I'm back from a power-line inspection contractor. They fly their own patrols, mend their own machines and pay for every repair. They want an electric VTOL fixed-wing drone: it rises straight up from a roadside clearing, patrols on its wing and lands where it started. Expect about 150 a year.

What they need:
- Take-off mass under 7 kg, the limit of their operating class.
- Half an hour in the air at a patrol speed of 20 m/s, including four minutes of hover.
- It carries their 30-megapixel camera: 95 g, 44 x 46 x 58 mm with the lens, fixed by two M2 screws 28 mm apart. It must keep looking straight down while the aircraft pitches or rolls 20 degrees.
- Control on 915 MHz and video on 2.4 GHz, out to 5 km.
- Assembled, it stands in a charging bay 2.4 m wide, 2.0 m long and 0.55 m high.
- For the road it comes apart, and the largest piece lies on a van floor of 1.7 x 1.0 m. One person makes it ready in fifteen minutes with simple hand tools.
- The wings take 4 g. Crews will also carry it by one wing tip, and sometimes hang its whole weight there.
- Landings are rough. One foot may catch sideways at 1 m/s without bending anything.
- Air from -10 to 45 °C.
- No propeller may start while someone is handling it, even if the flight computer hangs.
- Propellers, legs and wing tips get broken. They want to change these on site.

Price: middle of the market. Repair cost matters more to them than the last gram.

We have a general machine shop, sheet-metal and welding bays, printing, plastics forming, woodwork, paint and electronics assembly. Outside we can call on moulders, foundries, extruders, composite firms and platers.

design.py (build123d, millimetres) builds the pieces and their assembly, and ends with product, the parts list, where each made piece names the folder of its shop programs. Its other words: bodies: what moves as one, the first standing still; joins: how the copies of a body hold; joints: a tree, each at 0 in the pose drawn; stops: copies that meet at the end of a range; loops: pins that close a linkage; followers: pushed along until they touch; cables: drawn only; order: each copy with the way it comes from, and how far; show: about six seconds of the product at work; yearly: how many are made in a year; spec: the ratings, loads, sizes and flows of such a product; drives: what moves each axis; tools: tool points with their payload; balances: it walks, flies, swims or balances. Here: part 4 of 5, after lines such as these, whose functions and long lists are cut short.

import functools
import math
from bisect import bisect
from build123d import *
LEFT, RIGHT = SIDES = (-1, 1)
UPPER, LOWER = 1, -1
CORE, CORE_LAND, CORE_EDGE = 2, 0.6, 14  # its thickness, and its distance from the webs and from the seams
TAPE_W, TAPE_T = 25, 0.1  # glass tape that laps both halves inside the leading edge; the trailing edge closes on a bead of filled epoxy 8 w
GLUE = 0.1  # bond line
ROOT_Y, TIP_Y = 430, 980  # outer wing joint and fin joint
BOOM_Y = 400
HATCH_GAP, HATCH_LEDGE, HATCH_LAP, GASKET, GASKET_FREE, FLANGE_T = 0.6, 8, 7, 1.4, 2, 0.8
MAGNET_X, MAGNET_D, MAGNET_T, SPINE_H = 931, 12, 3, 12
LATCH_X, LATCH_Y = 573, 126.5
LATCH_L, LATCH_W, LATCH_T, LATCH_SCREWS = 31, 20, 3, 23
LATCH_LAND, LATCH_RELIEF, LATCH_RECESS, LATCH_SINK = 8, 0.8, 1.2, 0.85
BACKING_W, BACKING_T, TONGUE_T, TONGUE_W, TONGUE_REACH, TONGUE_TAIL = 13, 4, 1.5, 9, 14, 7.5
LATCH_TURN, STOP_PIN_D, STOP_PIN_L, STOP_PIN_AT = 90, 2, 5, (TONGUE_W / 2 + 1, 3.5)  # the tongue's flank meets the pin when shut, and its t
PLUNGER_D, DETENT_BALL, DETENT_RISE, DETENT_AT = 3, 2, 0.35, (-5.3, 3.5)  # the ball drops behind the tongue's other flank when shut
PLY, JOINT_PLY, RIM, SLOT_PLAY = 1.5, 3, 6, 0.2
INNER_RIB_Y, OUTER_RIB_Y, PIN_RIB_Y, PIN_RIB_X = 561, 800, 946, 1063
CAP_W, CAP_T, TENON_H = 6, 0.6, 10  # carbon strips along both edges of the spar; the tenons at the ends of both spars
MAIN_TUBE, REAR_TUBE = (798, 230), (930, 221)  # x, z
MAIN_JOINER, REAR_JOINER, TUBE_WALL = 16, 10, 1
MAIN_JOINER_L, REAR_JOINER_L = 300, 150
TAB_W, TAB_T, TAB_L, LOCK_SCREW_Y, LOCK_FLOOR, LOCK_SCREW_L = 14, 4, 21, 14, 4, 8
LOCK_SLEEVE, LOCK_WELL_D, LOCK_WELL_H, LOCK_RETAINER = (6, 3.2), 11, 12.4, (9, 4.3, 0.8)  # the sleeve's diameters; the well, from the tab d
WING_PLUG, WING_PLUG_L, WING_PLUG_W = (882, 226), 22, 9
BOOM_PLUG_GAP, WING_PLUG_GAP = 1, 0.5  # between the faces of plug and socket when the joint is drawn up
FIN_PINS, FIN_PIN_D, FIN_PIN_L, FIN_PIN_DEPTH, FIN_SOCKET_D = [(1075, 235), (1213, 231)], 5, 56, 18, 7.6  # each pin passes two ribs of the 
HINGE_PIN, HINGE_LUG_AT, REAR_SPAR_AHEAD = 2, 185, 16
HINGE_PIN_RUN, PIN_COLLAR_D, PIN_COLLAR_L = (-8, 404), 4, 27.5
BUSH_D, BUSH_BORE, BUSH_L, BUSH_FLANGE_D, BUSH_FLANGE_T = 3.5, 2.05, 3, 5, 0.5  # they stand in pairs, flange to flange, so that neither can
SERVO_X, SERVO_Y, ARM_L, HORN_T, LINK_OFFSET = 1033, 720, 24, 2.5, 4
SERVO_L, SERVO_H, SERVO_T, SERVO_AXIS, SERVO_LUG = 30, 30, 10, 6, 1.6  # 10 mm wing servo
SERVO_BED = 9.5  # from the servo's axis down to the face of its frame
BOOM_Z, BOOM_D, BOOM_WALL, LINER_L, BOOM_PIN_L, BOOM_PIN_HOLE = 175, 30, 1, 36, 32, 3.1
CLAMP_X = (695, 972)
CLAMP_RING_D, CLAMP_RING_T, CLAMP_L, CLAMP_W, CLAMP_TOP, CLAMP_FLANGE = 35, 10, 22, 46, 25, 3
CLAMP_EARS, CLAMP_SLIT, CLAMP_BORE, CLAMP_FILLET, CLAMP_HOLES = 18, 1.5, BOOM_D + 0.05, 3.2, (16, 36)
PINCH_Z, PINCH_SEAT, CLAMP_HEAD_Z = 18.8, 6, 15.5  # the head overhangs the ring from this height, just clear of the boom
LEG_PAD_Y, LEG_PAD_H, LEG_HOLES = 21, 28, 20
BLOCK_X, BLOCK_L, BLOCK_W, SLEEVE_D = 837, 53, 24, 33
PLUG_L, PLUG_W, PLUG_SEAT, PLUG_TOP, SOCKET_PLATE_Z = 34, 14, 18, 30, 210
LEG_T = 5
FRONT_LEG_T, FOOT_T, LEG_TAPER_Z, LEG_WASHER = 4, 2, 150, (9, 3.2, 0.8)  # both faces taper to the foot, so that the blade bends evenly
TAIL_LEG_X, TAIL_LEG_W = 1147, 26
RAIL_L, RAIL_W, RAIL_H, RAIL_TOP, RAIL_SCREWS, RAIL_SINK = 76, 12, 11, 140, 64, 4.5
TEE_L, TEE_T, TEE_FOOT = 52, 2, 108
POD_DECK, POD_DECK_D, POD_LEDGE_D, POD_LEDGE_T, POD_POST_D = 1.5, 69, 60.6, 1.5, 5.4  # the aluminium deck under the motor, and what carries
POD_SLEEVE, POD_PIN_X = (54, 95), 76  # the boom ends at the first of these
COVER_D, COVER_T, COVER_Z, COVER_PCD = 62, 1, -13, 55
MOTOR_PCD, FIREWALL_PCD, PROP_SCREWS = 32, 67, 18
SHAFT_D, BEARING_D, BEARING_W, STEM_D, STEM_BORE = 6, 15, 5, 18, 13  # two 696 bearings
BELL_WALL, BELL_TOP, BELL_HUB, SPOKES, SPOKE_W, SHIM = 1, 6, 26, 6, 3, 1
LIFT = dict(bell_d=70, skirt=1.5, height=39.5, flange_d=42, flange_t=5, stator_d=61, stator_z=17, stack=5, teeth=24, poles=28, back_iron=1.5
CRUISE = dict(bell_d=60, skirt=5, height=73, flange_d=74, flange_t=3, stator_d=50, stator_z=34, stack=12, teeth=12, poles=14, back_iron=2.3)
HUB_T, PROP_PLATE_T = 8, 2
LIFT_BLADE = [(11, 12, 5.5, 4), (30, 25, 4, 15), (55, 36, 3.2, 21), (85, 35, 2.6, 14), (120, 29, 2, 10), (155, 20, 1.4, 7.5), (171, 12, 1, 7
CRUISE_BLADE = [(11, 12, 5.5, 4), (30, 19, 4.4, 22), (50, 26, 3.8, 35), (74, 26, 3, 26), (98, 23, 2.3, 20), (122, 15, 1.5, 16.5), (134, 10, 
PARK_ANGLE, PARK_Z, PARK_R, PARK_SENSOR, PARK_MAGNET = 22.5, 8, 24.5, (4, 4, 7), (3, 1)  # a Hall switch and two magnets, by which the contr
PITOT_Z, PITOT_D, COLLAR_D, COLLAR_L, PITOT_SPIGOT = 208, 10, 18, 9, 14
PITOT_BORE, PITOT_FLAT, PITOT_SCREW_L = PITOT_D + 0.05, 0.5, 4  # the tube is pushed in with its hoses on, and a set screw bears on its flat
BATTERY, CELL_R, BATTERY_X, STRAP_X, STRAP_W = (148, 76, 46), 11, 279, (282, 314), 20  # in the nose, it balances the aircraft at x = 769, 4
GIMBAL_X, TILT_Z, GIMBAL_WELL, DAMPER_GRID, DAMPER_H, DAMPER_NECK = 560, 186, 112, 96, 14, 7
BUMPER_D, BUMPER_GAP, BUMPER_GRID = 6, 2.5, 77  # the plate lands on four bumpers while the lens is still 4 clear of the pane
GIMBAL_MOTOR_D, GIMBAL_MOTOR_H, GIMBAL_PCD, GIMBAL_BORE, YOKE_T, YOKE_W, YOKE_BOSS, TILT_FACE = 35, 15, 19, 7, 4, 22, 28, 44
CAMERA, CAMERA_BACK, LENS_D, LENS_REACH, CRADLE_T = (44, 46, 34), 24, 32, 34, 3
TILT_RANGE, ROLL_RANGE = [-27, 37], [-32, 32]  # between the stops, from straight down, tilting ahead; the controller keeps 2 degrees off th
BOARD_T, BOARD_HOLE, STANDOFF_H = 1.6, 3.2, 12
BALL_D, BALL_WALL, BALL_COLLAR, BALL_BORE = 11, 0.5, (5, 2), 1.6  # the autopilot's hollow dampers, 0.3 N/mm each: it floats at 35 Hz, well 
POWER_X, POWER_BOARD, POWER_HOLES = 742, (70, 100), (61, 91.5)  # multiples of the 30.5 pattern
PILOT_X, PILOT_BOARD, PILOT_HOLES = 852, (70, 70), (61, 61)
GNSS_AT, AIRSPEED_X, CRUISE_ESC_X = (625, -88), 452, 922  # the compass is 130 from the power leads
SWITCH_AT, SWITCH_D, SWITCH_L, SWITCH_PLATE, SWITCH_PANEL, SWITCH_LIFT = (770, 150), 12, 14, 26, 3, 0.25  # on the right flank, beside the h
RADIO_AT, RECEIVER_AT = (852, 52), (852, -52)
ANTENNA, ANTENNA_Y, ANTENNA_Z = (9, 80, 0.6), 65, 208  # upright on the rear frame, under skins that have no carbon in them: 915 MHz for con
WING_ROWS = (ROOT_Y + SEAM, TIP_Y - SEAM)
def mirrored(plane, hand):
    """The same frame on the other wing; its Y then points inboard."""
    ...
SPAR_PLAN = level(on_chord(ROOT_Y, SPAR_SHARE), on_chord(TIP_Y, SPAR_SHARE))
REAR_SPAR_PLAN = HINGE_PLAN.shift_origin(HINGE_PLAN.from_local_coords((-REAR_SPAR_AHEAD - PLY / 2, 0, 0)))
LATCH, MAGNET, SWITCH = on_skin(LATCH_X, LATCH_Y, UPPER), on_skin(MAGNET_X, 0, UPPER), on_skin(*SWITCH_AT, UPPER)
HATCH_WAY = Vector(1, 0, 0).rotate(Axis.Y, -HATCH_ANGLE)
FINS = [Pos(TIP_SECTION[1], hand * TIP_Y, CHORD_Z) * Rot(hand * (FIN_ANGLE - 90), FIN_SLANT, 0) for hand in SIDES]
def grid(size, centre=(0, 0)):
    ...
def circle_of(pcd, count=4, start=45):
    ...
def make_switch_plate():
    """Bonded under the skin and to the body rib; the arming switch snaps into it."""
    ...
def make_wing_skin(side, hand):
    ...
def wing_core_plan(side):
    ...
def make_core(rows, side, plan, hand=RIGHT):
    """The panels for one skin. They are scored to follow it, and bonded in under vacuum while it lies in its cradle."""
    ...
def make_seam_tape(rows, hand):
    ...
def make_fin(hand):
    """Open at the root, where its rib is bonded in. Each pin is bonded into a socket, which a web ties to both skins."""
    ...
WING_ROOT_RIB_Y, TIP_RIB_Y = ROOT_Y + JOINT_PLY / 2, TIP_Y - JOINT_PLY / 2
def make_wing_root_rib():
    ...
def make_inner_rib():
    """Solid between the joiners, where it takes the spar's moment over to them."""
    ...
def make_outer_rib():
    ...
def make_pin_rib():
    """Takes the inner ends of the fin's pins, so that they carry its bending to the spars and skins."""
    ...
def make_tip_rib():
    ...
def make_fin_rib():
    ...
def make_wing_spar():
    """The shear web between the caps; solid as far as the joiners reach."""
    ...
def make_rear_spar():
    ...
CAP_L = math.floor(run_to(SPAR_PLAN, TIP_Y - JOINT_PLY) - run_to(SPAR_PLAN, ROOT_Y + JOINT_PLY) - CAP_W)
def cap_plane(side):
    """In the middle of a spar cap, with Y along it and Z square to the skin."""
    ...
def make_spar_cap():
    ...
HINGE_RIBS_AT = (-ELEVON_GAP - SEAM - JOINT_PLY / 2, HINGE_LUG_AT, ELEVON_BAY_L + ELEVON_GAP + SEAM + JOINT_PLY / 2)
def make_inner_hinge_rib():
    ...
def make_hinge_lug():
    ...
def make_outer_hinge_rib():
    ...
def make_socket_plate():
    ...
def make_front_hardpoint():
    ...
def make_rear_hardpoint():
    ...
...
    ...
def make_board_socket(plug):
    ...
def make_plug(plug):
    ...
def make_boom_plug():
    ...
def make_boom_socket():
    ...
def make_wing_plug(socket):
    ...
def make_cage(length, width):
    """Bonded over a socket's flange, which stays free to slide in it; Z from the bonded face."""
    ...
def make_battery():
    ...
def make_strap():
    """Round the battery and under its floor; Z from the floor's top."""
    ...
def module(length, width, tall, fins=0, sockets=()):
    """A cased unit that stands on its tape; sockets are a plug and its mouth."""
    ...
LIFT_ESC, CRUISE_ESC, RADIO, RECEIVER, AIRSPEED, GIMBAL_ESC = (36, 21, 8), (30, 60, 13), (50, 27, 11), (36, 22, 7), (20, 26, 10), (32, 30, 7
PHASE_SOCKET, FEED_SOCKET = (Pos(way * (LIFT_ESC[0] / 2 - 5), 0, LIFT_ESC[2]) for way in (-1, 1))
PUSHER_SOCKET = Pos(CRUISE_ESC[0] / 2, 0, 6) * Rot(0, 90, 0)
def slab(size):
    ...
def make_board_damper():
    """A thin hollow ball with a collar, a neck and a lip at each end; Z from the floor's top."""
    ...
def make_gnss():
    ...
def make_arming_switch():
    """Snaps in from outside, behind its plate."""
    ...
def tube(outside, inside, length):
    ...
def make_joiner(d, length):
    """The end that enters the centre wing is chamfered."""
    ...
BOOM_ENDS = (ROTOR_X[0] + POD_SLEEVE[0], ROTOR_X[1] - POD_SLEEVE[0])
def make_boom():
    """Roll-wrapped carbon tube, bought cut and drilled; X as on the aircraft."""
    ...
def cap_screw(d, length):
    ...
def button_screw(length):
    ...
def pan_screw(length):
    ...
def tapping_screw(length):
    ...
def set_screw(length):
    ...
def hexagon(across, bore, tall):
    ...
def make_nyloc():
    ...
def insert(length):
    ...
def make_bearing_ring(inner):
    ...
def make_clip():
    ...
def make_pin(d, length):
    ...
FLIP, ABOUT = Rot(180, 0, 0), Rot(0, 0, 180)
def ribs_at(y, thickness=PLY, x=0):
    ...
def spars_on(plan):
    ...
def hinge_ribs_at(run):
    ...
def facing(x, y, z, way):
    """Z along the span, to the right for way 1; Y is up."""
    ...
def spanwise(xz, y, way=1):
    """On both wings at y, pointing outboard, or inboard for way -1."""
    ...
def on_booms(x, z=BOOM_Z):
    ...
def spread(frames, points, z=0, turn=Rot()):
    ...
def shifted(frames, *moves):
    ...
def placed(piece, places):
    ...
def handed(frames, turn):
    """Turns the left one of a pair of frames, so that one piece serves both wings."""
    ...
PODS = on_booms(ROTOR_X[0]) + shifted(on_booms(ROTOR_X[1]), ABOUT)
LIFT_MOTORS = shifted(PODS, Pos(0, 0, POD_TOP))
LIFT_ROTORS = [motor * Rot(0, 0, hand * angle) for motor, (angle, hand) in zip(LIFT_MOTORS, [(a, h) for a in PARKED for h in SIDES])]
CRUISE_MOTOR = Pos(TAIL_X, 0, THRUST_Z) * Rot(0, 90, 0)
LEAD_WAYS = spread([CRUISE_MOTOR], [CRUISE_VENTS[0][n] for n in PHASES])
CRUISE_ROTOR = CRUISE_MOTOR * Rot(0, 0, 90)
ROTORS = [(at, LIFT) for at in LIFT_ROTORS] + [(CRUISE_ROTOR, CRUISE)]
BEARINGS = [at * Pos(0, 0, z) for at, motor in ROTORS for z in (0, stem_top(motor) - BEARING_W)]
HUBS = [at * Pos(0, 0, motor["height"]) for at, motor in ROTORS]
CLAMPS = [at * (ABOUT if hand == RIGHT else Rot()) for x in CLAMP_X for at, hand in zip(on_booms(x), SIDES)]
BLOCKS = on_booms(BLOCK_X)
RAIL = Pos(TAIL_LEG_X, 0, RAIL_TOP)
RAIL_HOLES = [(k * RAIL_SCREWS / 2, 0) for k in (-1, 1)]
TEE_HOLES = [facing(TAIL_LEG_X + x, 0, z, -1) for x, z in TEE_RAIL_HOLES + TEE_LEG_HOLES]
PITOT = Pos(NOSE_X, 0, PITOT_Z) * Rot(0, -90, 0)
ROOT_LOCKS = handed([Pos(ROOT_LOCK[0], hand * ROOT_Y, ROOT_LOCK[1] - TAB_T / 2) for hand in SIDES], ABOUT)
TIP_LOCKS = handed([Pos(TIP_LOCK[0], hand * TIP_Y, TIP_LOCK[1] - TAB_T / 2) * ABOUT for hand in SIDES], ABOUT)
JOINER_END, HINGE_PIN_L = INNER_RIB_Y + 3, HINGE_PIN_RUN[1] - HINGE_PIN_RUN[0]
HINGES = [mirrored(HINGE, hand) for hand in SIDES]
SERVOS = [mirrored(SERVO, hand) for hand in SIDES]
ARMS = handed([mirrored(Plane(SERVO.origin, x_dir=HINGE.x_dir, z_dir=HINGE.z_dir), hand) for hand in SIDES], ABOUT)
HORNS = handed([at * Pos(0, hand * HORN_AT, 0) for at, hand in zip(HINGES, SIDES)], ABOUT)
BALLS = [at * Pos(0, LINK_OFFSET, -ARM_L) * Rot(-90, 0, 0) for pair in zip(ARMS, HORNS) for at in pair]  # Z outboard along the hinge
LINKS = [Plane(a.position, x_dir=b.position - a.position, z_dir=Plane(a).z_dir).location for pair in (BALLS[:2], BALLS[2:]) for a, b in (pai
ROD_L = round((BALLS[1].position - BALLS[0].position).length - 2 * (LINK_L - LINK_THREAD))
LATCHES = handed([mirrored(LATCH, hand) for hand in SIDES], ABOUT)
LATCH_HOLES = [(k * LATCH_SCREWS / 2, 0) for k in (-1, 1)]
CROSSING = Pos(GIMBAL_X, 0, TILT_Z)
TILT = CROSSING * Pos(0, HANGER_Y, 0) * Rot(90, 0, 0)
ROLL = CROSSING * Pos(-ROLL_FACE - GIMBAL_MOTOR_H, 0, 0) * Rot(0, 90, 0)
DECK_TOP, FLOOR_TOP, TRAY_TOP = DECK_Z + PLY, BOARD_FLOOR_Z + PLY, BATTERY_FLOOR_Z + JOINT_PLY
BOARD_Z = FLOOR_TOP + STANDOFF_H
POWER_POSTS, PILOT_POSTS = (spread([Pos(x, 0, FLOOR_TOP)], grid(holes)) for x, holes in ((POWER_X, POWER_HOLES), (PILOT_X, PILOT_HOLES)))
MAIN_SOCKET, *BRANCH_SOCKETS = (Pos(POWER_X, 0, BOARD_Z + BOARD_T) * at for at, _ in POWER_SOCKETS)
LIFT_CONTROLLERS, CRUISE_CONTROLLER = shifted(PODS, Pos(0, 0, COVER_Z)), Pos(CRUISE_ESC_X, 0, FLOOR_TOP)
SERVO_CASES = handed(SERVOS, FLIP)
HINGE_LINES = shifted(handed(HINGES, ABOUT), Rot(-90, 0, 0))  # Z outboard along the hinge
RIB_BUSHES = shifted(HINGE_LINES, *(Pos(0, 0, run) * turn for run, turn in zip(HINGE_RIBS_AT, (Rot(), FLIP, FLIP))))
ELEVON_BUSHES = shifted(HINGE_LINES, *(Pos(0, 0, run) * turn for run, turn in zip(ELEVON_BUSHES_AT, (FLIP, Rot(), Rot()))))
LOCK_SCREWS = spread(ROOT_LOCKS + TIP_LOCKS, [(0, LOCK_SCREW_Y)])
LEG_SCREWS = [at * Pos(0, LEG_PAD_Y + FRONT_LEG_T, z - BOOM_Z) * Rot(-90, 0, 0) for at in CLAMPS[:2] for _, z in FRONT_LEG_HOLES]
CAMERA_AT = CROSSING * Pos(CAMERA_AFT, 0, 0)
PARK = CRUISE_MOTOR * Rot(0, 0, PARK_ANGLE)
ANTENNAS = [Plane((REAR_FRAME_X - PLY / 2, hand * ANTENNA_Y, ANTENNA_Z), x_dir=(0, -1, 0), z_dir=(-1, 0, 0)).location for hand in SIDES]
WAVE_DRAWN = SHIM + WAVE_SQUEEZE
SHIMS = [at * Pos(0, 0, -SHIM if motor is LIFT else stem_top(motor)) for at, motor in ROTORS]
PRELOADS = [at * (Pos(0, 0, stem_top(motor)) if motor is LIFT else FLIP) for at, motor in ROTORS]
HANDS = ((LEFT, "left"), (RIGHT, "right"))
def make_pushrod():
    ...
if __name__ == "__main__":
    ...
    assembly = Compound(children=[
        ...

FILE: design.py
        *placed(make_rear_socket(), spanwise(REAR_TUBE, ROOT_Y, -1)),  # Rear socket
        *placed(make_front_hardpoint(), on_booms(CLAMP_X[0])),  # Front hardpoint
        *placed(make_rear_hardpoint(), on_booms(CLAMP_X[1])),  # Rear hardpoint
        RAIL * make_tail_hardpoint(),  # Tail hardpoint-1

        *placed(insert(6), spread(CLAMPS, grid(CLAMP_HOLES), CLAMP_TOP, FLIP)),  # Clamp insert
        *placed(insert(6), spread([RAIL], RAIL_HOLES, 0, FLIP)),  # Rail insert
        *placed(insert(6), spread([CRUISE_MOTOR], circle_of(FIREWALL_PCD))),  # Firewall insert
        *placed(make_socket_plate(), on_booms(BLOCK_X, SOCKET_PLATE_Z)),  # Socket plate
        *placed(make_boom_socket(), shifted(BLOCKS, Pos(0, 0, PLUG_TOP + BOOM_PLUG_GAP))),  # Boom socket
        *placed(make_cage(PLUG_L, PLUG_W), on_booms(BLOCK_X, SOCKET_PLATE_Z + JOINT_PLY)),  # Boom socket cage
        *placed(make_wing_plug(True), spanwise(WING_PLUG, ROOT_Y, -1)),  # Wing socket
        *placed(make_cage(WING_PLUG_L, WING_PLUG_W), spanwise(WING_PLUG, ROOT_Y - JOINT_PLY, -1)),  # Wing socket cage
        *placed(make_lock_tab(), ROOT_LOCKS + TIP_LOCKS),  # Lock tab

        *placed(make_latch_plate(), shifted(LATCHES, Pos(0, 0, LATCH_LIFT))),  # Latch plate
        *placed(make_latch_backing(), shifted(LATCHES, Pos(0, 0, TONGUE_Z))),  # Latch backing
        *placed(make_pin(STOP_PIN_D, STOP_PIN_L), spread(LATCHES, [STOP_PIN_AT], TONGUE_Z - TONGUE_T)),  # Stop pin
        *placed(make_plunger(), spread(LATCHES, [DETENT_AT], TONGUE_Z + GLUE)),  # Detent plunger
        *placed(make_detent_ball(), spread(LATCHES, [DETENT_AT], TONGUE_Z - DETENT_RISE + DETENT_BALL / 2)),  # Detent ball
        *placed(make_latch_keeper(), LATCHES),  # Latch keeper
        *placed(pan_screw(8), spread(LATCHES, LATCH_HOLES, LATCH_LIFT + LATCH_T - LATCH_SINK)),  # Latch screw
        *placed(tube(10, 5.3, WAVE_GAP + WAVE_SQUEEZE), shifted(LATCHES, Pos(0, 0, KNOB_Z - WAVE_GAP))),  # Wave spring
        *placed(make_latch_knob(), shifted(LATCHES, Pos(0, 0, KNOB_Z))),  # Latch knob
        *placed(make_latch_tongue(), shifted(LATCHES, Pos(0, 0, TONGUE_Z - TONGUE_T))),  # Latch tongue
        *placed(tube(5, 2.2, 0.3), shifted(LATCHES, Pos(0, 0, TONGUE_Z - TONGUE_T) * FLIP)),  # Tongue washer
        *placed(pan_screw(3), shifted(LATCHES, Pos(0, 0, TONGUE_Z - TONGUE_T - 0.3) * FLIP)),  # Tongue screw

        Pos() * make_wing_skin(UPPER, LEFT),  # Left upper skin-1
        Pos() * make_wing_skin(UPPER, RIGHT),  # Right upper skin-1
        Pos() * make_wing_skin(LOWER, LEFT),  # Left lower skin-1
        Pos() * make_wing_skin(LOWER, RIGHT),  # Right lower skin-1
        Pos() * make_core(WING_ROWS, UPPER, wing_core_plan(UPPER), LEFT),  # Left upper core-1
        Pos() * make_core(WING_ROWS, UPPER, wing_core_plan(UPPER), RIGHT),  # Right upper core-1
        Pos() * make_core(WING_ROWS, LOWER, wing_core_plan(LOWER), LEFT),  # Left lower core-1
        Pos() * make_core(WING_ROWS, LOWER, wing_core_plan(LOWER), RIGHT),  # Right lower core-1
        Pos() * make_seam_tape(WING_ROWS, LEFT),  # Left wing tape-1
        Pos() * make_seam_tape(WING_ROWS, RIGHT),  # Right wing tape-1
        *placed(make_wing_root_rib(), ribs_at(WING_ROOT_RIB_Y, JOINT_PLY)),  # Wing root rib
        *placed(make_inner_rib(), ribs_at(INNER_RIB_Y, JOINT_PLY)),  # Inner rib
        *placed(make_outer_rib(), ribs_at(OUTER_RIB_Y)),  # Outer rib
        *placed(make_pin_rib(), ribs_at(PIN_RIB_Y)),  # Pin rib
        *placed(make_tip_rib(), ribs_at(TIP_RIB_Y, JOINT_PLY)),  # Tip rib
        *placed(make_wing_spar(), spars_on(SPAR_PLAN)),  # Wing spar
        *placed(make_spar_cap(), [mirrored(cap_plane(side), hand) for hand in SIDES for side in (LOWER, UPPER)]),  # Spar cap
        *placed(make_rear_spar(), spars_on(REAR_SPAR_PLAN)),  # Rear spar
        *placed(make_inner_hinge_rib(), hinge_ribs_at(HINGE_RIBS_AT[0])),  # Inner hinge rib
        *placed(make_hinge_lug(), hinge_ribs_at(HINGE_RIBS_AT[1])),  # Hinge lug
        *placed(make_outer_hinge_rib(), hinge_ribs_at(HINGE_RIBS_AT[2])),  # Outer hinge rib
        *placed(make_joiner(MAIN_JOINER, MAIN_JOINER_L), spanwise(MAIN_TUBE, JOINER_END, -1)),  # Main joiner
        *placed(make_joiner(REAR_JOINER, REAR_JOINER_L), spanwise(REAR_TUBE, JOINER_END, -1)),  # Rear joiner
        *placed(make_wing_plug(False), spanwise(WING_PLUG, ROOT_Y + WING_PLUG_GAP)),  # Wing plug
        *placed(make_lock_block(), ROOT_LOCKS + TIP_LOCKS),  # Lock block
        *placed(cap_screw(3, LOCK_SCREW_L), shifted(LOCK_SCREWS, Pos(0, 0, -LOCK_FLOOR) * FLIP)),  # Lock screw
        FINS[0] * make_fin(LEFT),  # Left fin-1
        FINS[1] * make_fin(RIGHT),  # Right fin-1
        *placed(make_fin_rib(), ribs_at(TIP_Y + JOINT_PLY / 2, JOINT_PLY)),  # Fin rib
        *[facing(x, hand * (TIP_Y + FIN_PIN_DEPTH), z, -hand) * make_pin(FIN_PIN_D, FIN_PIN_L) for hand in SIDES for x, z in FIN_PINS],  # Fin pin

        HINGES[0] * make_elevon(LEFT),  # Left elevon-1
        HINGES[1] * make_elevon(RIGHT),  # Right elevon-1
        *placed(tube(HINGE_PIN, HINGE_PIN - 0.5, HINGE_PIN_L), shifted(HINGE_LINES, Pos(0, 0, HINGE_PIN_RUN[0]))),  # Hinge pin
        *placed(make_hinge_bush(), RIB_BUSHES),  # Rib bush
        *placed(make_hinge_bush(), ELEVON_BUSHES),  # Elevon bush
        *placed(tube(PIN_COLLAR_D, HINGE_PIN + GLUE, PIN_COLLAR_L), shifted(HINGE_LINES, Pos(0, 0, HINGE_PIN_RUN[1] - 2) * FLIP)),  # Pin collar
        SERVOS[0] * make_servo_frame(LEFT),  # Left servo frame-1
        SERVOS[1] * make_servo_frame(RIGHT),  # Right servo frame-1
        *placed(make_servo_case(), SERVO_CASES),  # Servo
        *placed(make_plug(SERVO_PLUG), shifted(SERVO_CASES, SERVO_SOCKET)),  # Servo plug
        *placed(make_servo_arm(), ARMS),  # Servo arm
        *[at * Pos(x, hand * y, -SERVO_LUG / 2) * FLIP * tapping_screw(6.5) for at, hand in zip(SERVOS, SIDES) for x, y in SERVO_LUGS],  # Servo screw
        *[at * Pos(0, 0, -SERVO_COVER_T / 2) * make_servo_cover() for at in handed(shifted(SERVOS, Pos(0, 0, -SERVO_BED - SERVO_COVER_T / 2)), FLIP)],  # Servo cover
        *[at * Pos(x, hand * y, -SERVO_BED - SERVO_COVER_T) * FLIP * tapping_screw(6.5) for at, hand in zip(SERVOS, SIDES) for x, y in COVER_SCREWS],  # Servo cover screw
        *placed(make_link_ball(), BALLS),  # Link ball
        *placed(make_ball_link(), LINKS),  # Ball link
        *[at * Pos(LINK_L - LINK_THREAD, 0, 0) * Rot(0, -90, 0) * make_pushrod() for at in LINKS[::2]],  # Pushrod
        *placed(hexagon(4, 2, 1.6), shifted(LINKS, Pos(LINK_L, 0, 0) * Rot(0, 90, 0))),  # Lock nut
        *placed(cap_screw(2, 10), shifted(BALLS, Pos(0, 0, LINK_OFFSET - HORN_T / 2))),  # Ball screw
        *placed(hexagon(4, 2, 1.6), shifted(BALLS, Pos(0, 0, -LINK_OFFSET - HORN_T / 2) * FLIP)),  # Ball nut

        *placed(make_boom(), on_booms(0)),  # Boom
        *placed(tube(BOOM_D - 2 * BOOM_WALL - GLUE, BOOM_D - 4 * BOOM_WALL, LINER_L), shifted(CLAMPS, Pos(-LINER_L / 2, 0, 0) * Rot(0, 90, 0))),  # Boom liner
        *placed(make_boom_clamp(), CLAMPS),  # Boom clamp
        *placed(cap_screw(3, 16), shifted(CLAMPS, Pos(0, -CLAMP_EARS / 2, PINCH_Z) * Rot(90, 0, 0))),  # Pinch screw
        *placed(cap_screw(3, 8), spread(CLAMPS, grid(CLAMP_HOLES), CLAMP_TOP - CLAMP_FLANGE, FLIP)),  # Clamp screw
        *placed(make_plug_block(), BLOCKS),  # Plug block
        *placed(make_boom_plug(), shifted(BLOCKS, Pos(0, 0, PLUG_TOP) * Rot(0, 180, 0))),  # Boom plug
        *[at * Pos(0, 0, -BOOM_PIN_L / 2) * make_pin(3, BOOM_PIN_L) for at in shifted(PODS, Pos(POD_PIN_X, 0, 0)) + shifted(BLOCKS, Rot(90, 0, 0))],  # Boom pin
        *placed(make_front_leg(), ribs_at(BOOM_Y - LEG_PAD_Y - FRONT_LEG_T / 2, FRONT_LEG_T, CLAMP_X[0])),  # Front leg
        *placed(tube(*LEG_WASHER), LEG_SCREWS),  # Leg washer
        *placed(cap_screw(3, 10), shifted(LEG_SCREWS, Pos(0, 0, LEG_WASHER[2]))),  # Leg screw
        RAIL * make_tail_rail(),  # Tail rail-1
        *placed(cap_screw(3, 12), spread([RAIL], RAIL_HOLES, RAIL_SINK - RAIL_H, FLIP)),  # Rail screw
        ribs_at(0, LEG_T, TAIL_LEG_X)[1] * make_tail_leg(),  # Tail leg-1
        *placed(make_tee_plate(), ribs_at((LEG_T + TEE_T) / 2, TEE_T, TAIL_LEG_X)),  # Tee plate
        *placed(button_screw(14), shifted(TEE_HOLES, Pos(0, 0, LEG_T / 2 + TEE_T))),  # Tee screw
        *placed(make_nyloc(), shifted(TEE_HOLES, FLIP * Pos(0, 0, LEG_T / 2 + TEE_T))),  # Tee nut
        PITOT * make_pitot_socket(),  # Pitot socket-1
        PITOT * Pos(0, 0, COLLAR_L) * make_pitot_tube(),  # Pitot tube-1
        PITOT * Pos(PITOT_FLAT - PITOT_D / 2 - PITOT_SCREW_L, 0, COLLAR_L / 2) * Rot(0, -90, 0) * set_screw(PITOT_SCREW_L),  # Pitot screw-1

        *placed(make_lock_sleeve(), shifted(LOCK_SCREWS, Pos(0, 0, -LOCK_FLOOR))),  # Lock sleeve
        *placed(tube(*LOCK_RETAINER), shifted(LOCK_SCREWS, Pos(0, 0, -LOCK_WELL_H))),  # Lock retainer

        *placed(make_motor_mount(), PODS),  # Motor mount
        *placed(make_motor_deck(), shifted(LIFT_MOTORS, Pos(0, 0, -POD_DECK))),  # Motor deck
        *placed(tapping_screw(6.5), spread(LIFT_MOTORS, circle_of(COVER_PCD))),  # Deck screw
        *placed(make_mount_cover(), shifted(PODS, Pos(0, 0, COVER_Z - COVER_T))),  # Mount cover
        *placed(tapping_screw(6.5), spread(PODS, circle_of(COVER_PCD), COVER_Z - COVER_T, FLIP)),  # Mount cover screw
        *placed(module(*LIFT_ESC, sockets=[(PHASE_PLUG, PHASE_SOCKET), (FEED_PLUG, FEED_SOCKET)]), LIFT_CONTROLLERS),  # Lift controller
        *placed(make_plug(PHASE_PLUG), shifted(LIFT_CONTROLLERS, PHASE_SOCKET)),  # Phase plug
        *placed(make_plug(FEED_PLUG), shifted(LIFT_CONTROLLERS, FEED_SOCKET)),  # Feed plug
        *placed(make_lift_base(), LIFT_MOTORS),  # Lift base
        *placed(cap_screw(3, 6), spread(LIFT_MOTORS, circle_of(MOTOR_PCD), -POD_DECK, FLIP)),  # Lift motor screw
        *placed(make_stator(LIFT), shifted(LIFT_MOTORS, Pos(0, 0, LIFT["stator_z"]))),  # Lift stator
        *placed(make_winding(LIFT), shifted(LIFT_MOTORS, Pos(0, 0, LIFT["stator_z"]))),  # Lift winding
        *placed(make_magnet_ring(LIFT), shifted(LIFT_ROTORS, Pos(0, 0, LIFT["stator_z"] - 1))),  # Lift magnet ring
        *placed(make_bell(LIFT), LIFT_ROTORS),  # Lift bell
        *placed(make_shaft(LIFT), LIFT_ROTORS),  # Lift shaft
        *placed(make_propeller(LIFT_BLADE, -1), (HUBS[0], HUBS[3])),  # Clockwise propeller
        *placed(make_propeller(LIFT_BLADE, 1), HUBS[1:3]),  # Anticlockwise propeller
        CRUISE_MOTOR * make_cruise_base(),  # Cruise base-1
        *placed(make_grommet(), LEAD_WAYS),  # Grommet
        *placed(cap_screw(3, 8), spread([CRUISE_MOTOR], circle_of(FIREWALL_PCD), CRUISE["flange_t"])),  # Cruise motor screw
        CRUISE_MOTOR * Pos(0, 0, CRUISE["stator_z"]) * make_stator(CRUISE),  # Cruise stator-1
        CRUISE_MOTOR * Pos(0, 0, CRUISE["stator_z"]) * make_winding(CRUISE),  # Cruise winding-1
        CRUISE_ROTOR * Pos(0, 0, CRUISE["stator_z"] - 1) * make_magnet_ring(CRUISE),  # Cruise magnet ring-1
        CRUISE_ROTOR * make_bell(CRUISE),  # Cruise bell-1
        CRUISE_ROTOR * make_shaft(CRUISE),  # Cruise shaft-1
        PARK * Pos(PARK_R, 0, CRUISE["flange_t"]) * slab(PARK_SENSOR),  # Park sensor-1
        *placed(make_pin(*PARK_MAGNET), [PARK * turn * Pos(CRUISE["bell_d"] / 2 - BELL_WALL - GLUE / 2, 0, PARK_Z) * Rot(0, -90, 0) for turn in (Rot(), ABOUT)]),  # Park magnet
        HUBS[4] * make_propeller(CRUISE_BLADE, -1, thrust=-1),  # Pusher propeller-1
        *placed(make_bearing_ring(False), BEARINGS),  # Outer ring
        *placed(make_bearing_ring(True), BEARINGS),  # Inner ring
        *placed(tube(8, SHAFT_D + 0.1, SHIM), SHIMS),  # Shim
        *placed(tube(8.6, SHAFT_D + 0.2, WAVE_DRAWN), PRELOADS),  # Preload spring
        *[at * Pos(0, 0, -SHIM - CLIP_T) * make_clip() for at, _ in ROTORS],  # Shaft clip
        *placed(make_propeller_plate(), shifted(HUBS, Pos(0, 0, HUB_T))),  # Propeller plate
        *placed(button_screw(16), spread(HUBS, [(k * PROP_SCREWS / 2, 0) for k in (-1, 1)], HUB_T + PROP_PLATE_T)),  # Propeller screw

        *placed(make_damper(), spread([Pos(GIMBAL_X, 0, DECK_TOP)], grid((DAMPER_GRID, DAMPER_GRID)))),  # Gimbal damper
        *placed(make_pin(BUMPER_D, DAMPER_H - BUMPER_GAP), spread([Pos(GIMBAL_X, 0, DECK_TOP)], grid((BUMPER_GRID, BUMPER_GRID)))),  # Gimbal bumper
        Pos(GIMBAL_X, 0, GIMBAL_PLATE_Z) * make_gimbal_plate(),  # Gimbal plate-1
        Pos(GIMBAL_X, 0, GIMBAL_PLATE_Z + PLY) * module(*GIMBAL_ESC),  # Gimbal controller-1
        CROSSING * make_gimbal_hanger(),  # Gimbal hanger-1
        *placed(tapping_screw(6.5), spread([CROSSING], HANGER_SCREWS, HANGER_TOP + PLY)),  # Hanger screw
        *placed(make_gimbal_stator(), (TILT, ROLL)),  # Gimbal stator
        *placed(make_gimbal_rotor(), (TILT, ROLL)),  # Gimbal rotor
        CROSSING * make_gimbal_yoke(),  # Gimbal yoke-1
        CROSSING * make_camera_cradle(),  # Camera cradle-1
        CAMERA_AT * make_camera(),  # Camera-1
        *placed(cap_screw(2, 6), spread([TILT], circle_of(GIMBAL_PCD), HANGER_SINK - YOKE_T, FLIP)),  # Tilt screw
        *placed(cap_screw(2, 8), spread([TILT], circle_of(GIMBAL_PCD), GIMBAL_MOTOR_H + YOKE_T) + spread([ROLL], circle_of(GIMBAL_PCD), -YOKE_T, FLIP)),  # Yoke screw
        *placed(cap_screw(2, 6), spread([ROLL], circle_of(GIMBAL_PCD), GIMBAL_MOTOR_H + CRADLE_T) + spread([CAMERA_AT], CAMERA_SCREWS, CAMERA_BACK + CRADLE_T)),  # Cradle screw

        Pos(BATTERY_X, 0, TRAY_TOP) * make_battery(),  # Battery-1
        *[Pos(x, 0, TRAY_TOP) * make_strap() for x in STRAP_X],  # Battery strap
        *placed(hexagon(5.5, 3, STANDOFF_H), POWER_POSTS),  # Standoff
        *placed(make_board_damper(), PILOT_POSTS),  # Board damper
        *placed(button_screw(5), shifted(POWER_POSTS, Pos(0, 0, -PLY) * FLIP)),  # Floor screw
        *placed(button_screw(5), shifted(POWER_POSTS, Pos(0, 0, STANDOFF_H + BOARD_T))),  # Board screw
        Pos(POWER_X, 0, BOARD_Z) * make_power_board(),  # Power board-1
        Pos(PILOT_X, 0, BOARD_Z) * make_autopilot_board(),  # Autopilot board-1
        MAIN_SOCKET * make_board_socket(MAIN),  # Main socket-1
        MAIN_SOCKET * Pos(0, 0, MAIN["socket"]) * make_plug(MAIN),  # Main plug-1
        *placed(make_board_socket(BRANCH), BRANCH_SOCKETS),  # Branch socket
        *placed(make_plug(BRANCH), shifted(BRANCH_SOCKETS, Pos(0, 0, BRANCH["socket"]))),  # Branch plug
        CRUISE_CONTROLLER * module(*CRUISE_ESC, fins=5, sockets=[(PUSHER_PLUG, PUSHER_SOCKET)]),  # Cruise controller-1
        CRUISE_CONTROLLER * PUSHER_SOCKET * make_plug(PUSHER_PLUG),  # Pusher plug-1
        ANTENNAS[0] * slab(ANTENNA),  # Control antenna-1
        ANTENNAS[1] * slab(ANTENNA),  # Antenna-1
        Pos(*RADIO_AT, FLOOR_TOP) * module(*RADIO),  # Telemetry radio-1
        Pos(*RECEIVER_AT, FLOOR_TOP) * module(*RECEIVER),  # Control receiver-1
        Pos(AIRSPEED_X, 0, TRAY_TOP) * module(*AIRSPEED),  # Airspeed sensor-1
        Pos(*GNSS_AT, DECK_TOP) * make_gnss(),  # Satellite receiver-1
        Pos() * make_switch_plate(),  # Switch plate-1
        SWITCH.location * Pos(0, 0, SWITCH_LIFT) * make_arming_switch(),  # Arming switch-1
    ])


# ================================================================ The product
def made(material, finish, *names):
    return {name: {"folder": name.lower().replace(" ", "_"), "material": material, "finish": finish} for name in names}


def standard(size, *names):
    return {name: {"bought": size} for name in names}


def bought(what, material, finish, grams, **more):
    return {"bought": what, "material": material, "finish": finish, "grams": grams, **more}


def carbon(outside, inside, length, what=""):
    grams = round(1.55e-3 * math.pi / 4 * (outside ** 2 - inside ** 2) * length, 1)
    return bought(f"carbon {'tube' if inside else 'rod'} {outside}{f' x {inside}' if inside else ''} x {length}{what}", "carbon fibre", "#1b1b1d plastic", grams)


def core(grams):
    return bought(f"sandwich core {CORE} mm, PMI foam 32 kg/m3 faced with glass, 114 g/m2, scored and cut to plan", "foam", "#e9e4d2 plastic", grams)


def tape(length):
    return bought(f"glass tape {TAPE_W} x {TAPE_T}, {length} m, laid in epoxy", "glass fabric", "#e9e4d2 fabric", round(4 * length, 1), flexible=True)


def tapped(d, pitch, points, start, end):
    return [{"male": False, "d": d, "pitch": pitch, "from": [x, y, start], "to": [x, y, end]} for x, y in points]


def copies(name, *numbers):
    """Copies by their numbers; a pair of numbers is a run from the first to the second."""
    return [f"{name}-{n}" for item in numbers for n in (range(item[0], item[1] + 1) if isinstance(item, tuple) else [item])]


def batch(name, k, size):
    """The k-th set of size copies."""
    return copies(name, ((k - 1) * size + 1, k * size))


def join(how, piece, *others):
    return [[piece, other, how] for other in others]


def xyz(vector):
    return [round(v, 4) for v in vector]


def axis_of(place):
    return xyz(Plane(place).z_dir)


def put(names, way=None, travel=30, **more):
    return {"put": [names] if isinstance(names, str) else names, **({"from": xyz(way), "travel": travel} if way is not None else {}), **more}


def group(name, way, travel, *steps, **more):
    return [{"group": name, "steps": [one for step in steps for one in (step if isinstance(step, list) else [step])]}, put("@" + name, way, travel, **more)]


def hinge(name, on, place, axis=None, **more):
    return {"name": name, "type": "hinge", "on": on, "moves": name, "at": xyz(place.position), "axis": xyz(axis or axis_of(place)), **more}


UP, DOWN, AFT, AHEAD = Vector(0, 0, 1), Vector(0, 0, -1), Vector(1, 0, 0), Vector(-1, 0, 0)
WHITE, ALLOY, DARK = "white paint", "#9a9c9f aluminium", "#35363a aluminium"

LIFT_KIT = "frameless outrunner motor 6105, 24 slots, 28 poles, 440 rpm/V, 22 V 30 A"
CRUISE_KIT = "frameless outrunner motor 5012, 12 slots, 14 poles, 480 rpm/V, 22 V 45 A"
GIMBAL_MOTOR = "hollow-shaft gimbal motor 2804 with magnetic encoder, 12 V 0.8 A"
WING_SERVO = "wing servo 10 mm, steel gears, 7.4 V 1.5 A, 0.9 N m"
BALL_LINK = "ball link M2"
PLUNGER = f"press-in ball plunger {PLUNGER_D} x 4, 4 N"
BUSH = f"flanged plain bearing {HINGE_PIN} x {BUSH_D} x {BUSH_L + BUSH_FLANGE_T}, flange {BUSH_FLANGE_D} x {BUSH_FLANGE_T}, solid bronze"

PIECES = {
    **made("ASA", WHITE, "Lower shell", "Upper shell", "Hatch", "Left upper skin", "Right upper skin", "Left lower skin", "Right lower skin"),
    **made("ASA", "white plastic", "Hatch flange"),
    **made("PETG", "clear", "Camera window"),
    **made("PA12", WHITE, "Air outlet", "Nose block", "Firewall", "Front hardpoint", "Rear hardpoint", "Tail hardpoint", "Left fin", "Right fin", "Left elevon", "Right elevon"),
    **made("PA12", "#77797c paint", "Motor mount", "Plug block"),
    **made("PA12", "dark grey plastic", "Hatch bow", "Hatch hook", "Latch keeper", "Lock block", "Left servo frame", "Right servo frame", "Rear socket", "Switch plate",
           "Boom socket cage", "Wing socket cage", "Gimbal hanger", "Gimbal yoke", "Camera cradle"),
    **made("plywood", "birch", "Nose former", "Bay former", "Front frame", "Rear frame", "Leg former", "Tail former", "Spine", "Battery floor", "Battery stop", "Board floor", "Floor girder",
           "Gimbal deck", "Deck girder", "Body rib", "Boom rib", "Root rib", "Socket plate", "Wing root rib", "Inner rib", "Outer rib", "Pin rib", "Tip rib",
           "Wing spar", "Rear spar", "Inner hinge rib", "Hinge lug", "Outer hinge rib", "Fin rib"),
    **made("ABS", "white plastic", "Servo cover"),
    **made("phenolic laminate", "#1b1b1d plastic", "Tail leg"),
    **made("aluminium 7075-T6", "#1b1b1d aluminium", "Front leg"),
    **made("aluminium 6061-T6", ALLOY, "Lock tab", "Tail rail", "Pitot socket", "Motor deck", "Mount cover", "Latch plate", "Latch backing"),
    **made("aluminium 6061-T6", DARK, "Boom clamp", "Tee plate", "Lift base", "Lift bell", "Cruise base", "Cruise bell", "Propeller plate", "Gimbal plate"),
    **made("stainless steel 304", "stainless steel", "Latch tongue"),
    **made("stainless steel 303", "stainless steel", "Latch knob"),
    **made("stainless steel 420", "stainless steel", "Lift shaft", "Cruise shaft"),
    **made("FR4", "green", "Power board", "Autopilot board"),
    **standard("ISO4762 M3x8", "Clamp screw", "Lock screw", "Cruise motor screw"), **standard("ISO4762 M3x6", "Lift motor screw"),
    **standard("ISO4762 M3x10", "Leg screw"), **standard("ISO4762 M3x12", "Rail screw"), **standard("ISO4762 M3x16", "Pinch screw"),
    **standard("ISO4762 M2x6", "Tilt screw", "Cradle screw"), **standard("ISO4762 M2x8", "Yoke screw"), **standard("ISO4762 M2x10", "Ball screw"),
    **standard("ISO7380 M3x5", "Floor screw", "Board screw"), **standard("ISO7380 M3x14", "Tee screw"), **standard("ISO7380 M3x16", "Propeller screw"),
    **standard("ISO7045 M2x8", "Latch screw"), **standard("ISO7045 M2x3", "Tongue screw"), **standard(f"ISO4026 M3x{PITOT_SCREW_L}", "Pitot screw"),
    **standard("TAPPING 2.2x6.5", "Servo screw", "Servo cover screw", "Mount cover screw", "Deck screw", "Hanger screw"),
    **standard("ISO10511 M3", "Tee nut"), **standard("ISO4032 M2", "Ball nut", "Lock nut"), **standard("ISO7089 M2", "Tongue washer"), **standard("ISO7089 M4", "Lock retainer"),
    **standard("INSERT M3x6", "Clamp insert", "Rail insert", "Firewall insert"),
    **standard(f"ISO2338 3x{BOOM_PIN_L}", "Boom pin"), **standard(f"ISO2338 {STOP_PIN_D}x{STOP_PIN_L}", "Stop pin"), **standard("DIN6799 5", "Shaft clip"), **standard(f"ROD M2x{ROD_L}", "Pushrod"),
    **standard("BEARING 696", "Outer ring", "Inner ring"),
    "Wave spring": bought("single-turn wave spring 5.3 x 10 x 0.15, 15 N", "stainless spring steel 301", "stainless steel", 0.1, flexible=True),
    "Grommet": bought("rubber grommet for a 12 mm hole in 3 mm plate", "rubber", "black rubber", 0.4),
    "Preload spring": bought("single-turn wave spring 6.2 x 8.6 x 0.15, 12 N", "stainless spring steel 301", "stainless steel", 0.1, flexible=True),
    "Detent plunger": bought(PLUNGER, "stainless steel", "stainless steel", 0.1),
    "Detent ball": bought(PLUNGER, "stainless steel", "chrome", 0.03),
    "Lower core": core(59), "Upper core": core(41), "Hatch core": core(16),
    "Left upper core": core(16), "Right upper core": core(16), "Left lower core": core(16), "Right lower core": core(16),
    "Left body tape": tape(0.64), "Right body tape": tape(0.64), "Left wing tape": tape(0.66), "Right wing tape": tape(0.66), "Hatch tape": tape(1.6),
    **dict.fromkeys(("Nose fillet", "Bay fillet"), bought("epoxy filled with microballoons", "epoxy", "#e9e4d2 plastic", 0.5)),
    "Spar cap": bought(f"carbon strip {CAP_W} x {CAP_T} x {CAP_L}, pultruded", "carbon fibre", "#1b1b1d plastic", round(1.55e-3 * CAP_W * CAP_T * CAP_L, 1)),
    "Rib bush": bought(BUSH, "phosphor bronze", "bronze", 0.23),
    "Elevon bush": bought(BUSH, "phosphor bronze", "bronze", 0.23),
    "Lock sleeve": bought(f"spacer sleeve {LOCK_SLEEVE[0]} x {LOCK_SLEEVE[1]} x {LOCK_FLOOR}", "aluminium", "aluminium", 0.2),
    "Leg washer": bought("large washer ISO 7093 M3", "stainless steel", "stainless steel", 0.35),
    "Shim": bought("shim ring 6 x 8 x 1", "steel", "steel", 0.2),
    "Boom": carbon(BOOM_D, BOOM_D - 2 * BOOM_WALL, BOOM_ENDS[1] - BOOM_ENDS[0], ", 3K twill, cut and drilled"),
    "Boom liner": carbon(BOOM_D - 2 * BOOM_WALL - GLUE, BOOM_D - 4 * BOOM_WALL, LINER_L),
    "Main sleeve": carbon(MAIN_JOINER + 2 * TUBE_WALL, MAIN_JOINER + GLUE, 2 * ROOT_Y, ", telescoping"),
    "Main joiner": carbon(MAIN_JOINER, MAIN_JOINER - 2 * TUBE_WALL, MAIN_JOINER_L),
    "Rear joiner": carbon(REAR_JOINER, REAR_JOINER - 2 * TUBE_WALL, REAR_JOINER_L),
    "Fin pin": carbon(FIN_PIN_D, 0, FIN_PIN_L),
    "Hinge pin": bought(f"stainless capillary tube {HINGE_PIN} x 0.25 x {HINGE_PIN_L}, hard drawn, ends rounded", "stainless steel 304", "stainless steel", 4.5),
    "Pin collar": carbon(PIN_COLLAR_D, HINGE_PIN + GLUE, PIN_COLLAR_L),
    "Hatch magnet": bought(f"neodymium disc magnet {MAGNET_D} x {MAGNET_T}, N52, 30 N on its mate", "steel", "chrome", 2.5),
    "Flange tape": bought(f"double-sided acrylic foam tape 6 x {GASKET}", "foam", "grey rubber", 9),
    "Hatch gasket": bought(f"self-adhesive soft polyurethane foam tape 6 x {GASKET_FREE}, 3 kPa", "foam", "black rubber", 2),
    "Clockwise propeller": bought("carbon propeller 14 x 4.8, clockwise", "carbon fibre", "#1b1b1d plastic", 19),
    "Anticlockwise propeller": bought("carbon propeller 14 x 4.8, anticlockwise", "carbon fibre", "#1b1b1d plastic", 19),
    "Pusher propeller": bought("carbon propeller 11 x 9, pusher", "carbon fibre", "#1b1b1d plastic", 15),
    "Lift stator": bought(LIFT_KIT, "electrical steel", "#3d5a46 paint", 44),
    "Lift winding": bought(LIFT_KIT, "copper", "copper", 24),
    "Lift magnet ring": bought(LIFT_KIT, "steel", "steel", 22),
    "Cruise stator": bought(CRUISE_KIT, "electrical steel", "#3d5a46 paint", 66),
    "Cruise winding": bought(CRUISE_KIT, "copper", "copper", 38),
    "Cruise magnet ring": bought(CRUISE_KIT, "steel", "steel", 53),
    "Lift controller": bought("brushless motor controller 6S 40 A, with sockets", "aluminium", "black plastic", 12),
    "Cruise controller": bought("brushless motor controller 6S 60 A, with heat sink, socket and propeller parking", "aluminium", DARK, 36),
    "Park sensor": bought("Hall switch for propeller parking, 5 V", "PA6", "black plastic", 0.3),
    "Park magnet": bought(f"neodymium disc magnet {PARK_MAGNET[0]} x {PARK_MAGNET[1]}", "steel", "chrome", 0.05),
    "Servo": bought(WING_SERVO, "aluminium", "#b02a25 aluminium", 23),
    "Servo arm": bought(WING_SERVO, "aluminium", DARK, 2),
    "Link ball": bought(BALL_LINK, "brass", "brass", 0.4),
    "Ball link": bought(BALL_LINK, "PA6", "black plastic", 0.3, threads=[{"male": False, "d": 2, "pitch": 0.4, "from": [LINK_L, 0, 0], "to": [LINK_L - LINK_THREAD - 2, 0, 0]}]),
    "Pitot tube": bought(f"pitot-static tube, {PITOT_D} mm shank with flat, two barbs", "aluminium", "aluminium", 12),
    "Gimbal stator": bought(GIMBAL_MOTOR, "aluminium", DARK, 24, threads=tapped(2, 0.4, circle_of(GIMBAL_PCD), 0, 4.5)),
    "Gimbal rotor": bought(GIMBAL_MOTOR, "aluminium", DARK, 15, threads=tapped(2, 0.4, circle_of(GIMBAL_PCD), GIMBAL_MOTOR_H, GIMBAL_MOTOR_H - 4.5)),
    "Gimbal controller": bought("two-axis gimbal controller 12 V 2 A", "ABS", "black plastic", 8),
    "Gimbal damper": bought("silicone damper ball, 7 mm necks", "silicone", "#2f5fa8 rubber", 1.5),
    "Gimbal bumper": bought(f"self-adhesive polyurethane bumper {BUMPER_D} x {DAMPER_H - BUMPER_GAP}", "rubber", "black rubber", 0.4),
    "Camera": bought("gimbal camera, 1-inch sensor, 30 megapixels, with gyroscopes, video output and trigger, 12 V 5 W", "aluminium", "black plastic", 95,
                     threads=tapped(2, 0.4, CAMERA_SCREWS, CAMERA_BACK, CAMERA_BACK - 5)),
    "Battery": bought("lithium-ion battery 6S2P of tabless 21700 cells, 22.2 V 9 Ah, 120 A and 180 A for 10 s, with charge protection, thermistor and 150 A slow fuse", "PVC", "#27508f plastic", 880),
    "Battery strap": bought("hook-and-loop strap 20 x 300", "webbing", "black fabric", 4, flexible=True),
    "Standoff": bought(f"nylon standoff M3 x {STANDOFF_H}", "PA6", "black plastic", 0.3, threads=tapped(3, 0.5, [(0, 0)], 0, STANDOFF_H)),
    "Board damper": bought(f"hollow silicone damper ball for flight controllers, {BALL_D} x {STANDOFF_H}, 30 Shore A, for {BOARD_HOLE} holes", "silicone", "#2f5fa8 rubber", 0.3),
    "Main socket": bought("battery connector for boards, 6 mm contacts, 120 A and 180 A for 10 s", "PA6", "yellow plastic", 10),
    "Main plug": bought("anti-spark battery connector, 6 mm contacts, 120 A and 180 A for 10 s", "PA6", "yellow plastic", 11),
    "Branch socket": bought("XT60 connector for boards, 60 A", "PA6", "yellow plastic", 3.3),
    "Branch plug": bought("XT60 connector, 60 A", "PA6", "yellow plastic", 3.5),
    "Feed plug": bought("XT30 connector with two signal pins, 30 A", "PA6", "black plastic", 1.3),
    "Phase plug": bought("MR30 three-pole connector, 30 A", "PA6", "yellow plastic", 1.3),
    "Pusher plug": bought("MR60 three-pole connector, 60 A", "PA6", "yellow plastic", 4.5),
    "Servo plug": bought("three-pole servo connector, 3 A", "PA6", "black plastic", 0.3),
    "Boom socket": bought("blind-mate block connector socket with floating flange, 2 x 60 A and 4 signal pins, 5 mm of wipe", "PA6", "black plastic", 7),
    "Boom plug": bought("blind-mate block connector plug, 2 x 60 A and 4 signal pins", "PA6", "black plastic", 7),
    "Wing socket": bought("6-pin wing connector socket with floating flange, 10 A, 4 mm of wipe", "PA6", "#2e7d43 plastic", 2),
    "Wing plug": bought("6-pin wing connector plug, 10 A", "PA6", "#2e7d43 plastic", 2),
    "Telemetry radio": bought("telemetry and video radio with video input and antenna socket, 2.4 GHz, 5 km, 5 V 3 W", "aluminium", DARK, 22),
    "Antenna": bought("self-adhesive dipole antenna 2.4 GHz with coaxial lead", "polyimide", "black plastic", 1),
    "Control antenna": bought("self-adhesive meandered dipole antenna 915 MHz with coaxial lead", "polyimide", "black plastic", 1),
    "Control receiver": bought("long-range control receiver 915 MHz with SAW filter, 5 V 0.4 W", "ABS", "black plastic", 7),
    "Airspeed sensor": bought("differential pressure sensor 1 psi, I2C, 5 V", "ABS", "black plastic", 5),
    "Satellite receiver": bought("satellite receiver with compass, 5 V 0.5 W", "ABS", "black plastic", 28),
    "Arming switch": bought("snap-in momentary push button with lamp, 12 mm, gold contacts, IP67, 5 V", "ABS", "black plastic", 4),
}

# ---- What moves
ROTOR_NAMES = ["front left rotor", "front right rotor", "rear left rotor", "rear right rotor", "pusher"]
PROPELLERS = ["Clockwise propeller-1", "Anticlockwise propeller-1", "Anticlockwise propeller-2", "Clockwise propeller-2", "Pusher propeller-1"]
SPIN = [-1, 1, 1, -1, -1]
ELEVON_THROW = 25


def of_motor(k, piece):
    return f"Lift {piece}-{k}" if k < 5 else f"Cruise {piece}-1"


BODIES = {
    "airframe": ["Lower shell-1"],
    **{name: [*(of_motor(k, piece) for piece in ("bell", "shaft", "magnet ring")), *batch("Inner ring", k, 2), f"Shim-{k}", f"Preload spring-{k}", f"Shaft clip-{k}",
              PROPELLERS[k - 1], f"Propeller plate-{k}", *batch("Propeller screw", k, 2), *(copies("Park magnet", 1, 2) if k == 5 else [])] for k, name in enumerate(ROTOR_NAMES, 1)},
    "tilt": ["Gimbal rotor-1", "Gimbal yoke-1", "Gimbal stator-2", *copies("Yoke screw", (1, 8))],
    "roll": ["Gimbal rotor-2", "Camera cradle-1", "Camera-1", *copies("Cradle screw", (1, 6))],
    "hatch": ["Hatch-1", "Hatch tape-1", "Hatch core-1", "Air outlet-1", "Hatch bow-1", "Hatch hook-1", "Hatch magnet-1", *copies("Latch screw", (1, 4)),
              *(f"{name}-{k}" for name in ("Latch plate", "Latch backing", "Stop pin", "Detent plunger", "Wave spring") for k in (1, 2))],
}
JOINTS = [
    *[hinge(name, "airframe", at) for name, (at, _) in zip(ROTOR_NAMES, ROTORS)],
    hinge("tilt", "airframe", CROSSING, (0, 1, 0), range=TILT_RANGE),
    hinge("roll", "tilt", CROSSING, (1, 0, 0), range=ROLL_RANGE),
    {"name": "hatch", "type": "slide", "on": "airframe", "moves": "hatch", "at": [LATCH_X, 0, 320], "axis": xyz(HATCH_WAY), "range": [0, 450], "comes_out": True,
     "holds_by": "hand", "after": {"left latch": LATCH_TURN, "right latch": LATCH_TURN}},  # shut, it is held by its hook, both latches and the magnets
]
DRIVES = [
    *[{"joint": name, "by": [of_motor(k, "stator"), of_motor(k, "magnet ring")], "rated": 0.35, "peak": 0.65, "speed": 49000} for k, name in enumerate(ROTOR_NAMES[:4], 1)],
    {"joint": "pusher", "by": ["Cruise stator-1", "Cruise magnet ring-1"], "rated": 0.55, "peak": 0.85, "speed": 54000},
    *[{"joint": name, "by": [f"Gimbal stator-{k}", f"Gimbal rotor-{k}"], "rated": 0.04, "peak": 0.07, "speed": 90} for k, name in ((1, "tilt"), (2, "roll"))],
]
LOOPS, FOLLOWERS, STOPS = [], [], [{"joint": "hatch", "at": 0, "between": ["Hatch bow-1", "Latch keeper-1"]}]
STOPS += [{"joint": "tilt", "at": end, "between": ["Gimbal yoke-1", "Gimbal hanger-1"]} for end in TILT_RANGE]
STOPS += [{"joint": "roll", "at": end, "between": ["Camera cradle-1", "Gimbal yoke-1"]} for end in ROLL_RANGE]
for k, (hand, side) in enumerate(HANDS, 1):
    pin_axis = axis_of(BALLS[2 * k - 1])
    BODIES |= {
        f"{side} servo": [f"Servo arm-{k}", *(f"{name}-{2 * k - 1}" for name in ("Link ball", "Ball screw", "Ball nut"))],
        f"{side} pushrod": [f"Pushrod-{k}", *batch("Ball link", k, 2), *batch("Lock nut", k, 2)],
        f"{side} elevon": [f"{side.title()} elevon-1", *batch("Elevon bush", k, 3), *(f"{name}-{2 * k}" for name in ("Link ball", "Ball screw", "Ball nut"))],
        f"{side} latch": [f"{name}-{k}" for name in ("Latch knob", "Latch tongue", "Tongue washer", "Tongue screw")],
        f"{side} detent": [f"Detent ball-{k}"]}
    JOINTS += [
        hinge(f"{side} servo", "airframe", ARMS[k - 1], pin_axis, range=[-ELEVON_THROW, ELEVON_THROW]),
        hinge(f"{side} pushrod", f"{side} servo", BALLS[2 * k - 2]),
        hinge(f"{side} elevon", "airframe", HORNS[k - 1], pin_axis),
        hinge(f"{side} latch", "hatch", LATCHES[k - 1], range=[0, LATCH_TURN], holds_by=[f"Wave spring-{k}", f"Latch knob-{k}"]),
        hinge(f"{side} detent", "hatch", LATCHES[k - 1] * Pos(*DETENT_AT, TONGUE_Z), type="slide", range=[0, DETENT_RISE + GLUE])]
    STOPS += [{"joint": f"{side} latch", "at": end, "between": [f"Latch tongue-{k}", f"Stop pin-{k}"]} for end in (0, LATCH_TURN)]
    FOLLOWERS.append({"joint": f"{side} detent", "between": [f"Detent ball-{k}", f"Latch tongue-{k}"], "toward": -1})
    LOOPS.append({"between": [f"{side} pushrod", f"{side} elevon"], "at": xyz(BALLS[2 * k - 1].position), "axis": pin_axis})
    DRIVES.append({"joint": f"{side} servo", "by": [f"Servo-{k}", f"Servo arm-{k}"], "rated": 0.6, "peak": 0.9, "speed": 400})

# ---- What is bonded, pressed and clamped. Screws into metal take thread locker.
BODY_FRAMES = ["Nose former-1", "Bay former-1", "Front frame-1", "Rear frame-1", "Leg former-1", "Tail former-1", "Nose block-1", "Firewall-1",
               *(f"{name} rib-{k}" for name in ("Body", "Boom", "Root") for k in (1, 2))]
JOINS = [
    *join("glue", "Lower shell-1", *BODY_FRAMES, "Upper shell-1", "Lower core-1", "Camera window-1", *copies("Floor girder", 1, 2)),
    *join("glue", "Upper shell-1", *BODY_FRAMES[2:], "Nose fillet-1", "Bay fillet-1", "Upper core-1", "Flange tape-1", "Switch plate-1"),
    *join("glue", "Nose former-1", "Nose fillet-1"), *join("glue", "Bay former-1", "Bay fillet-1"),
    *join("glue", "Hatch flange-1", "Flange tape-1", "Hatch gasket-1", *copies("Latch keeper", 1, 2)),
    *join("glue", "Hatch-1", "Hatch tape-1", "Hatch core-1", "Air outlet-1", "Hatch bow-1", "Hatch hook-1", "Hatch magnet-1"),
    *join("glue", "Rear frame-1", "Antenna-1", "Control antenna-1"),
    *join("glue", "Spine-1", "Rear frame-1", "Leg former-1", "Hatch magnet-2"),
    *join("glue", "Nose block-1", "Pitot socket-1"),
    *join("glue", "Tail hardpoint-1", "Leg former-1", "Tail former-1"),
    *join("glue", "Battery floor-1", "Nose former-1", "Bay former-1", "Airspeed sensor-1", "Battery stop-1"),
    *join("glue", "Gimbal deck-1", "Bay former-1", "Front frame-1", *copies("Deck girder", 1, 2), *copies("Gimbal bumper", (1, 4)), "Satellite receiver-1"),
    *join("glue", "Board floor-1", "Front frame-1", "Rear frame-1", *copies("Floor girder", 1, 2), "Cruise controller-1", "Telemetry radio-1", "Control receiver-1"),
    *join("snap", "Gimbal deck-1", *copies("Gimbal damper", (1, 4))),
    *join("snap", "Gimbal plate-1", *copies("Gimbal damper", (1, 4))),
    *(pair for plate in ("Board floor-1", "Autopilot board-1") for pair in join("snap", plate, *copies("Board damper", (1, 4)))),
    *(pair for k in range(1, 5) for pair in join("glue", f"Lock block-{k}", f"Lock sleeve-{k}", f"Lock retainer-{k}")),  # tabs, blocks and sleeves cure screwed to masters of the mating faces
    *([f"Motor mount-{k}", f"Motor deck-{k}", "glue"] for k in range(1, 5)),
    *join("glue", "Switch plate-1", "Body rib-2"),
    *join("snap", "Switch plate-1", "Arming switch-1"),
    *join("glue", "Gimbal plate-1", "Gimbal controller-1"),
    *join("solder", "Power board-1", "Main socket-1", *copies("Branch socket", (1, 3))),
    *join("press", "Main socket-1", "Main plug-1"),
    *([f"Branch socket-{k}", f"Branch plug-{k}", "press"] for k in (1, 2, 3)),
    *join("press", "Cruise controller-1", "Pusher plug-1"),
    *join("glue", "Cruise base-1", "Park sensor-1"),
    *join("glue", "Cruise bell-1", *copies("Park magnet", 1, 2)),
    *join("tie", "Battery-1", *copies("Battery strap", 1, 2)),
    *join("press", "Tail hardpoint-1", *copies("Rail insert", 1, 2)),
    *join("snap", "Cruise base-1", *copies("Grommet", (1, 3))),
    *join("press", "Firewall-1", *copies("Firewall insert", (1, 4))),
]
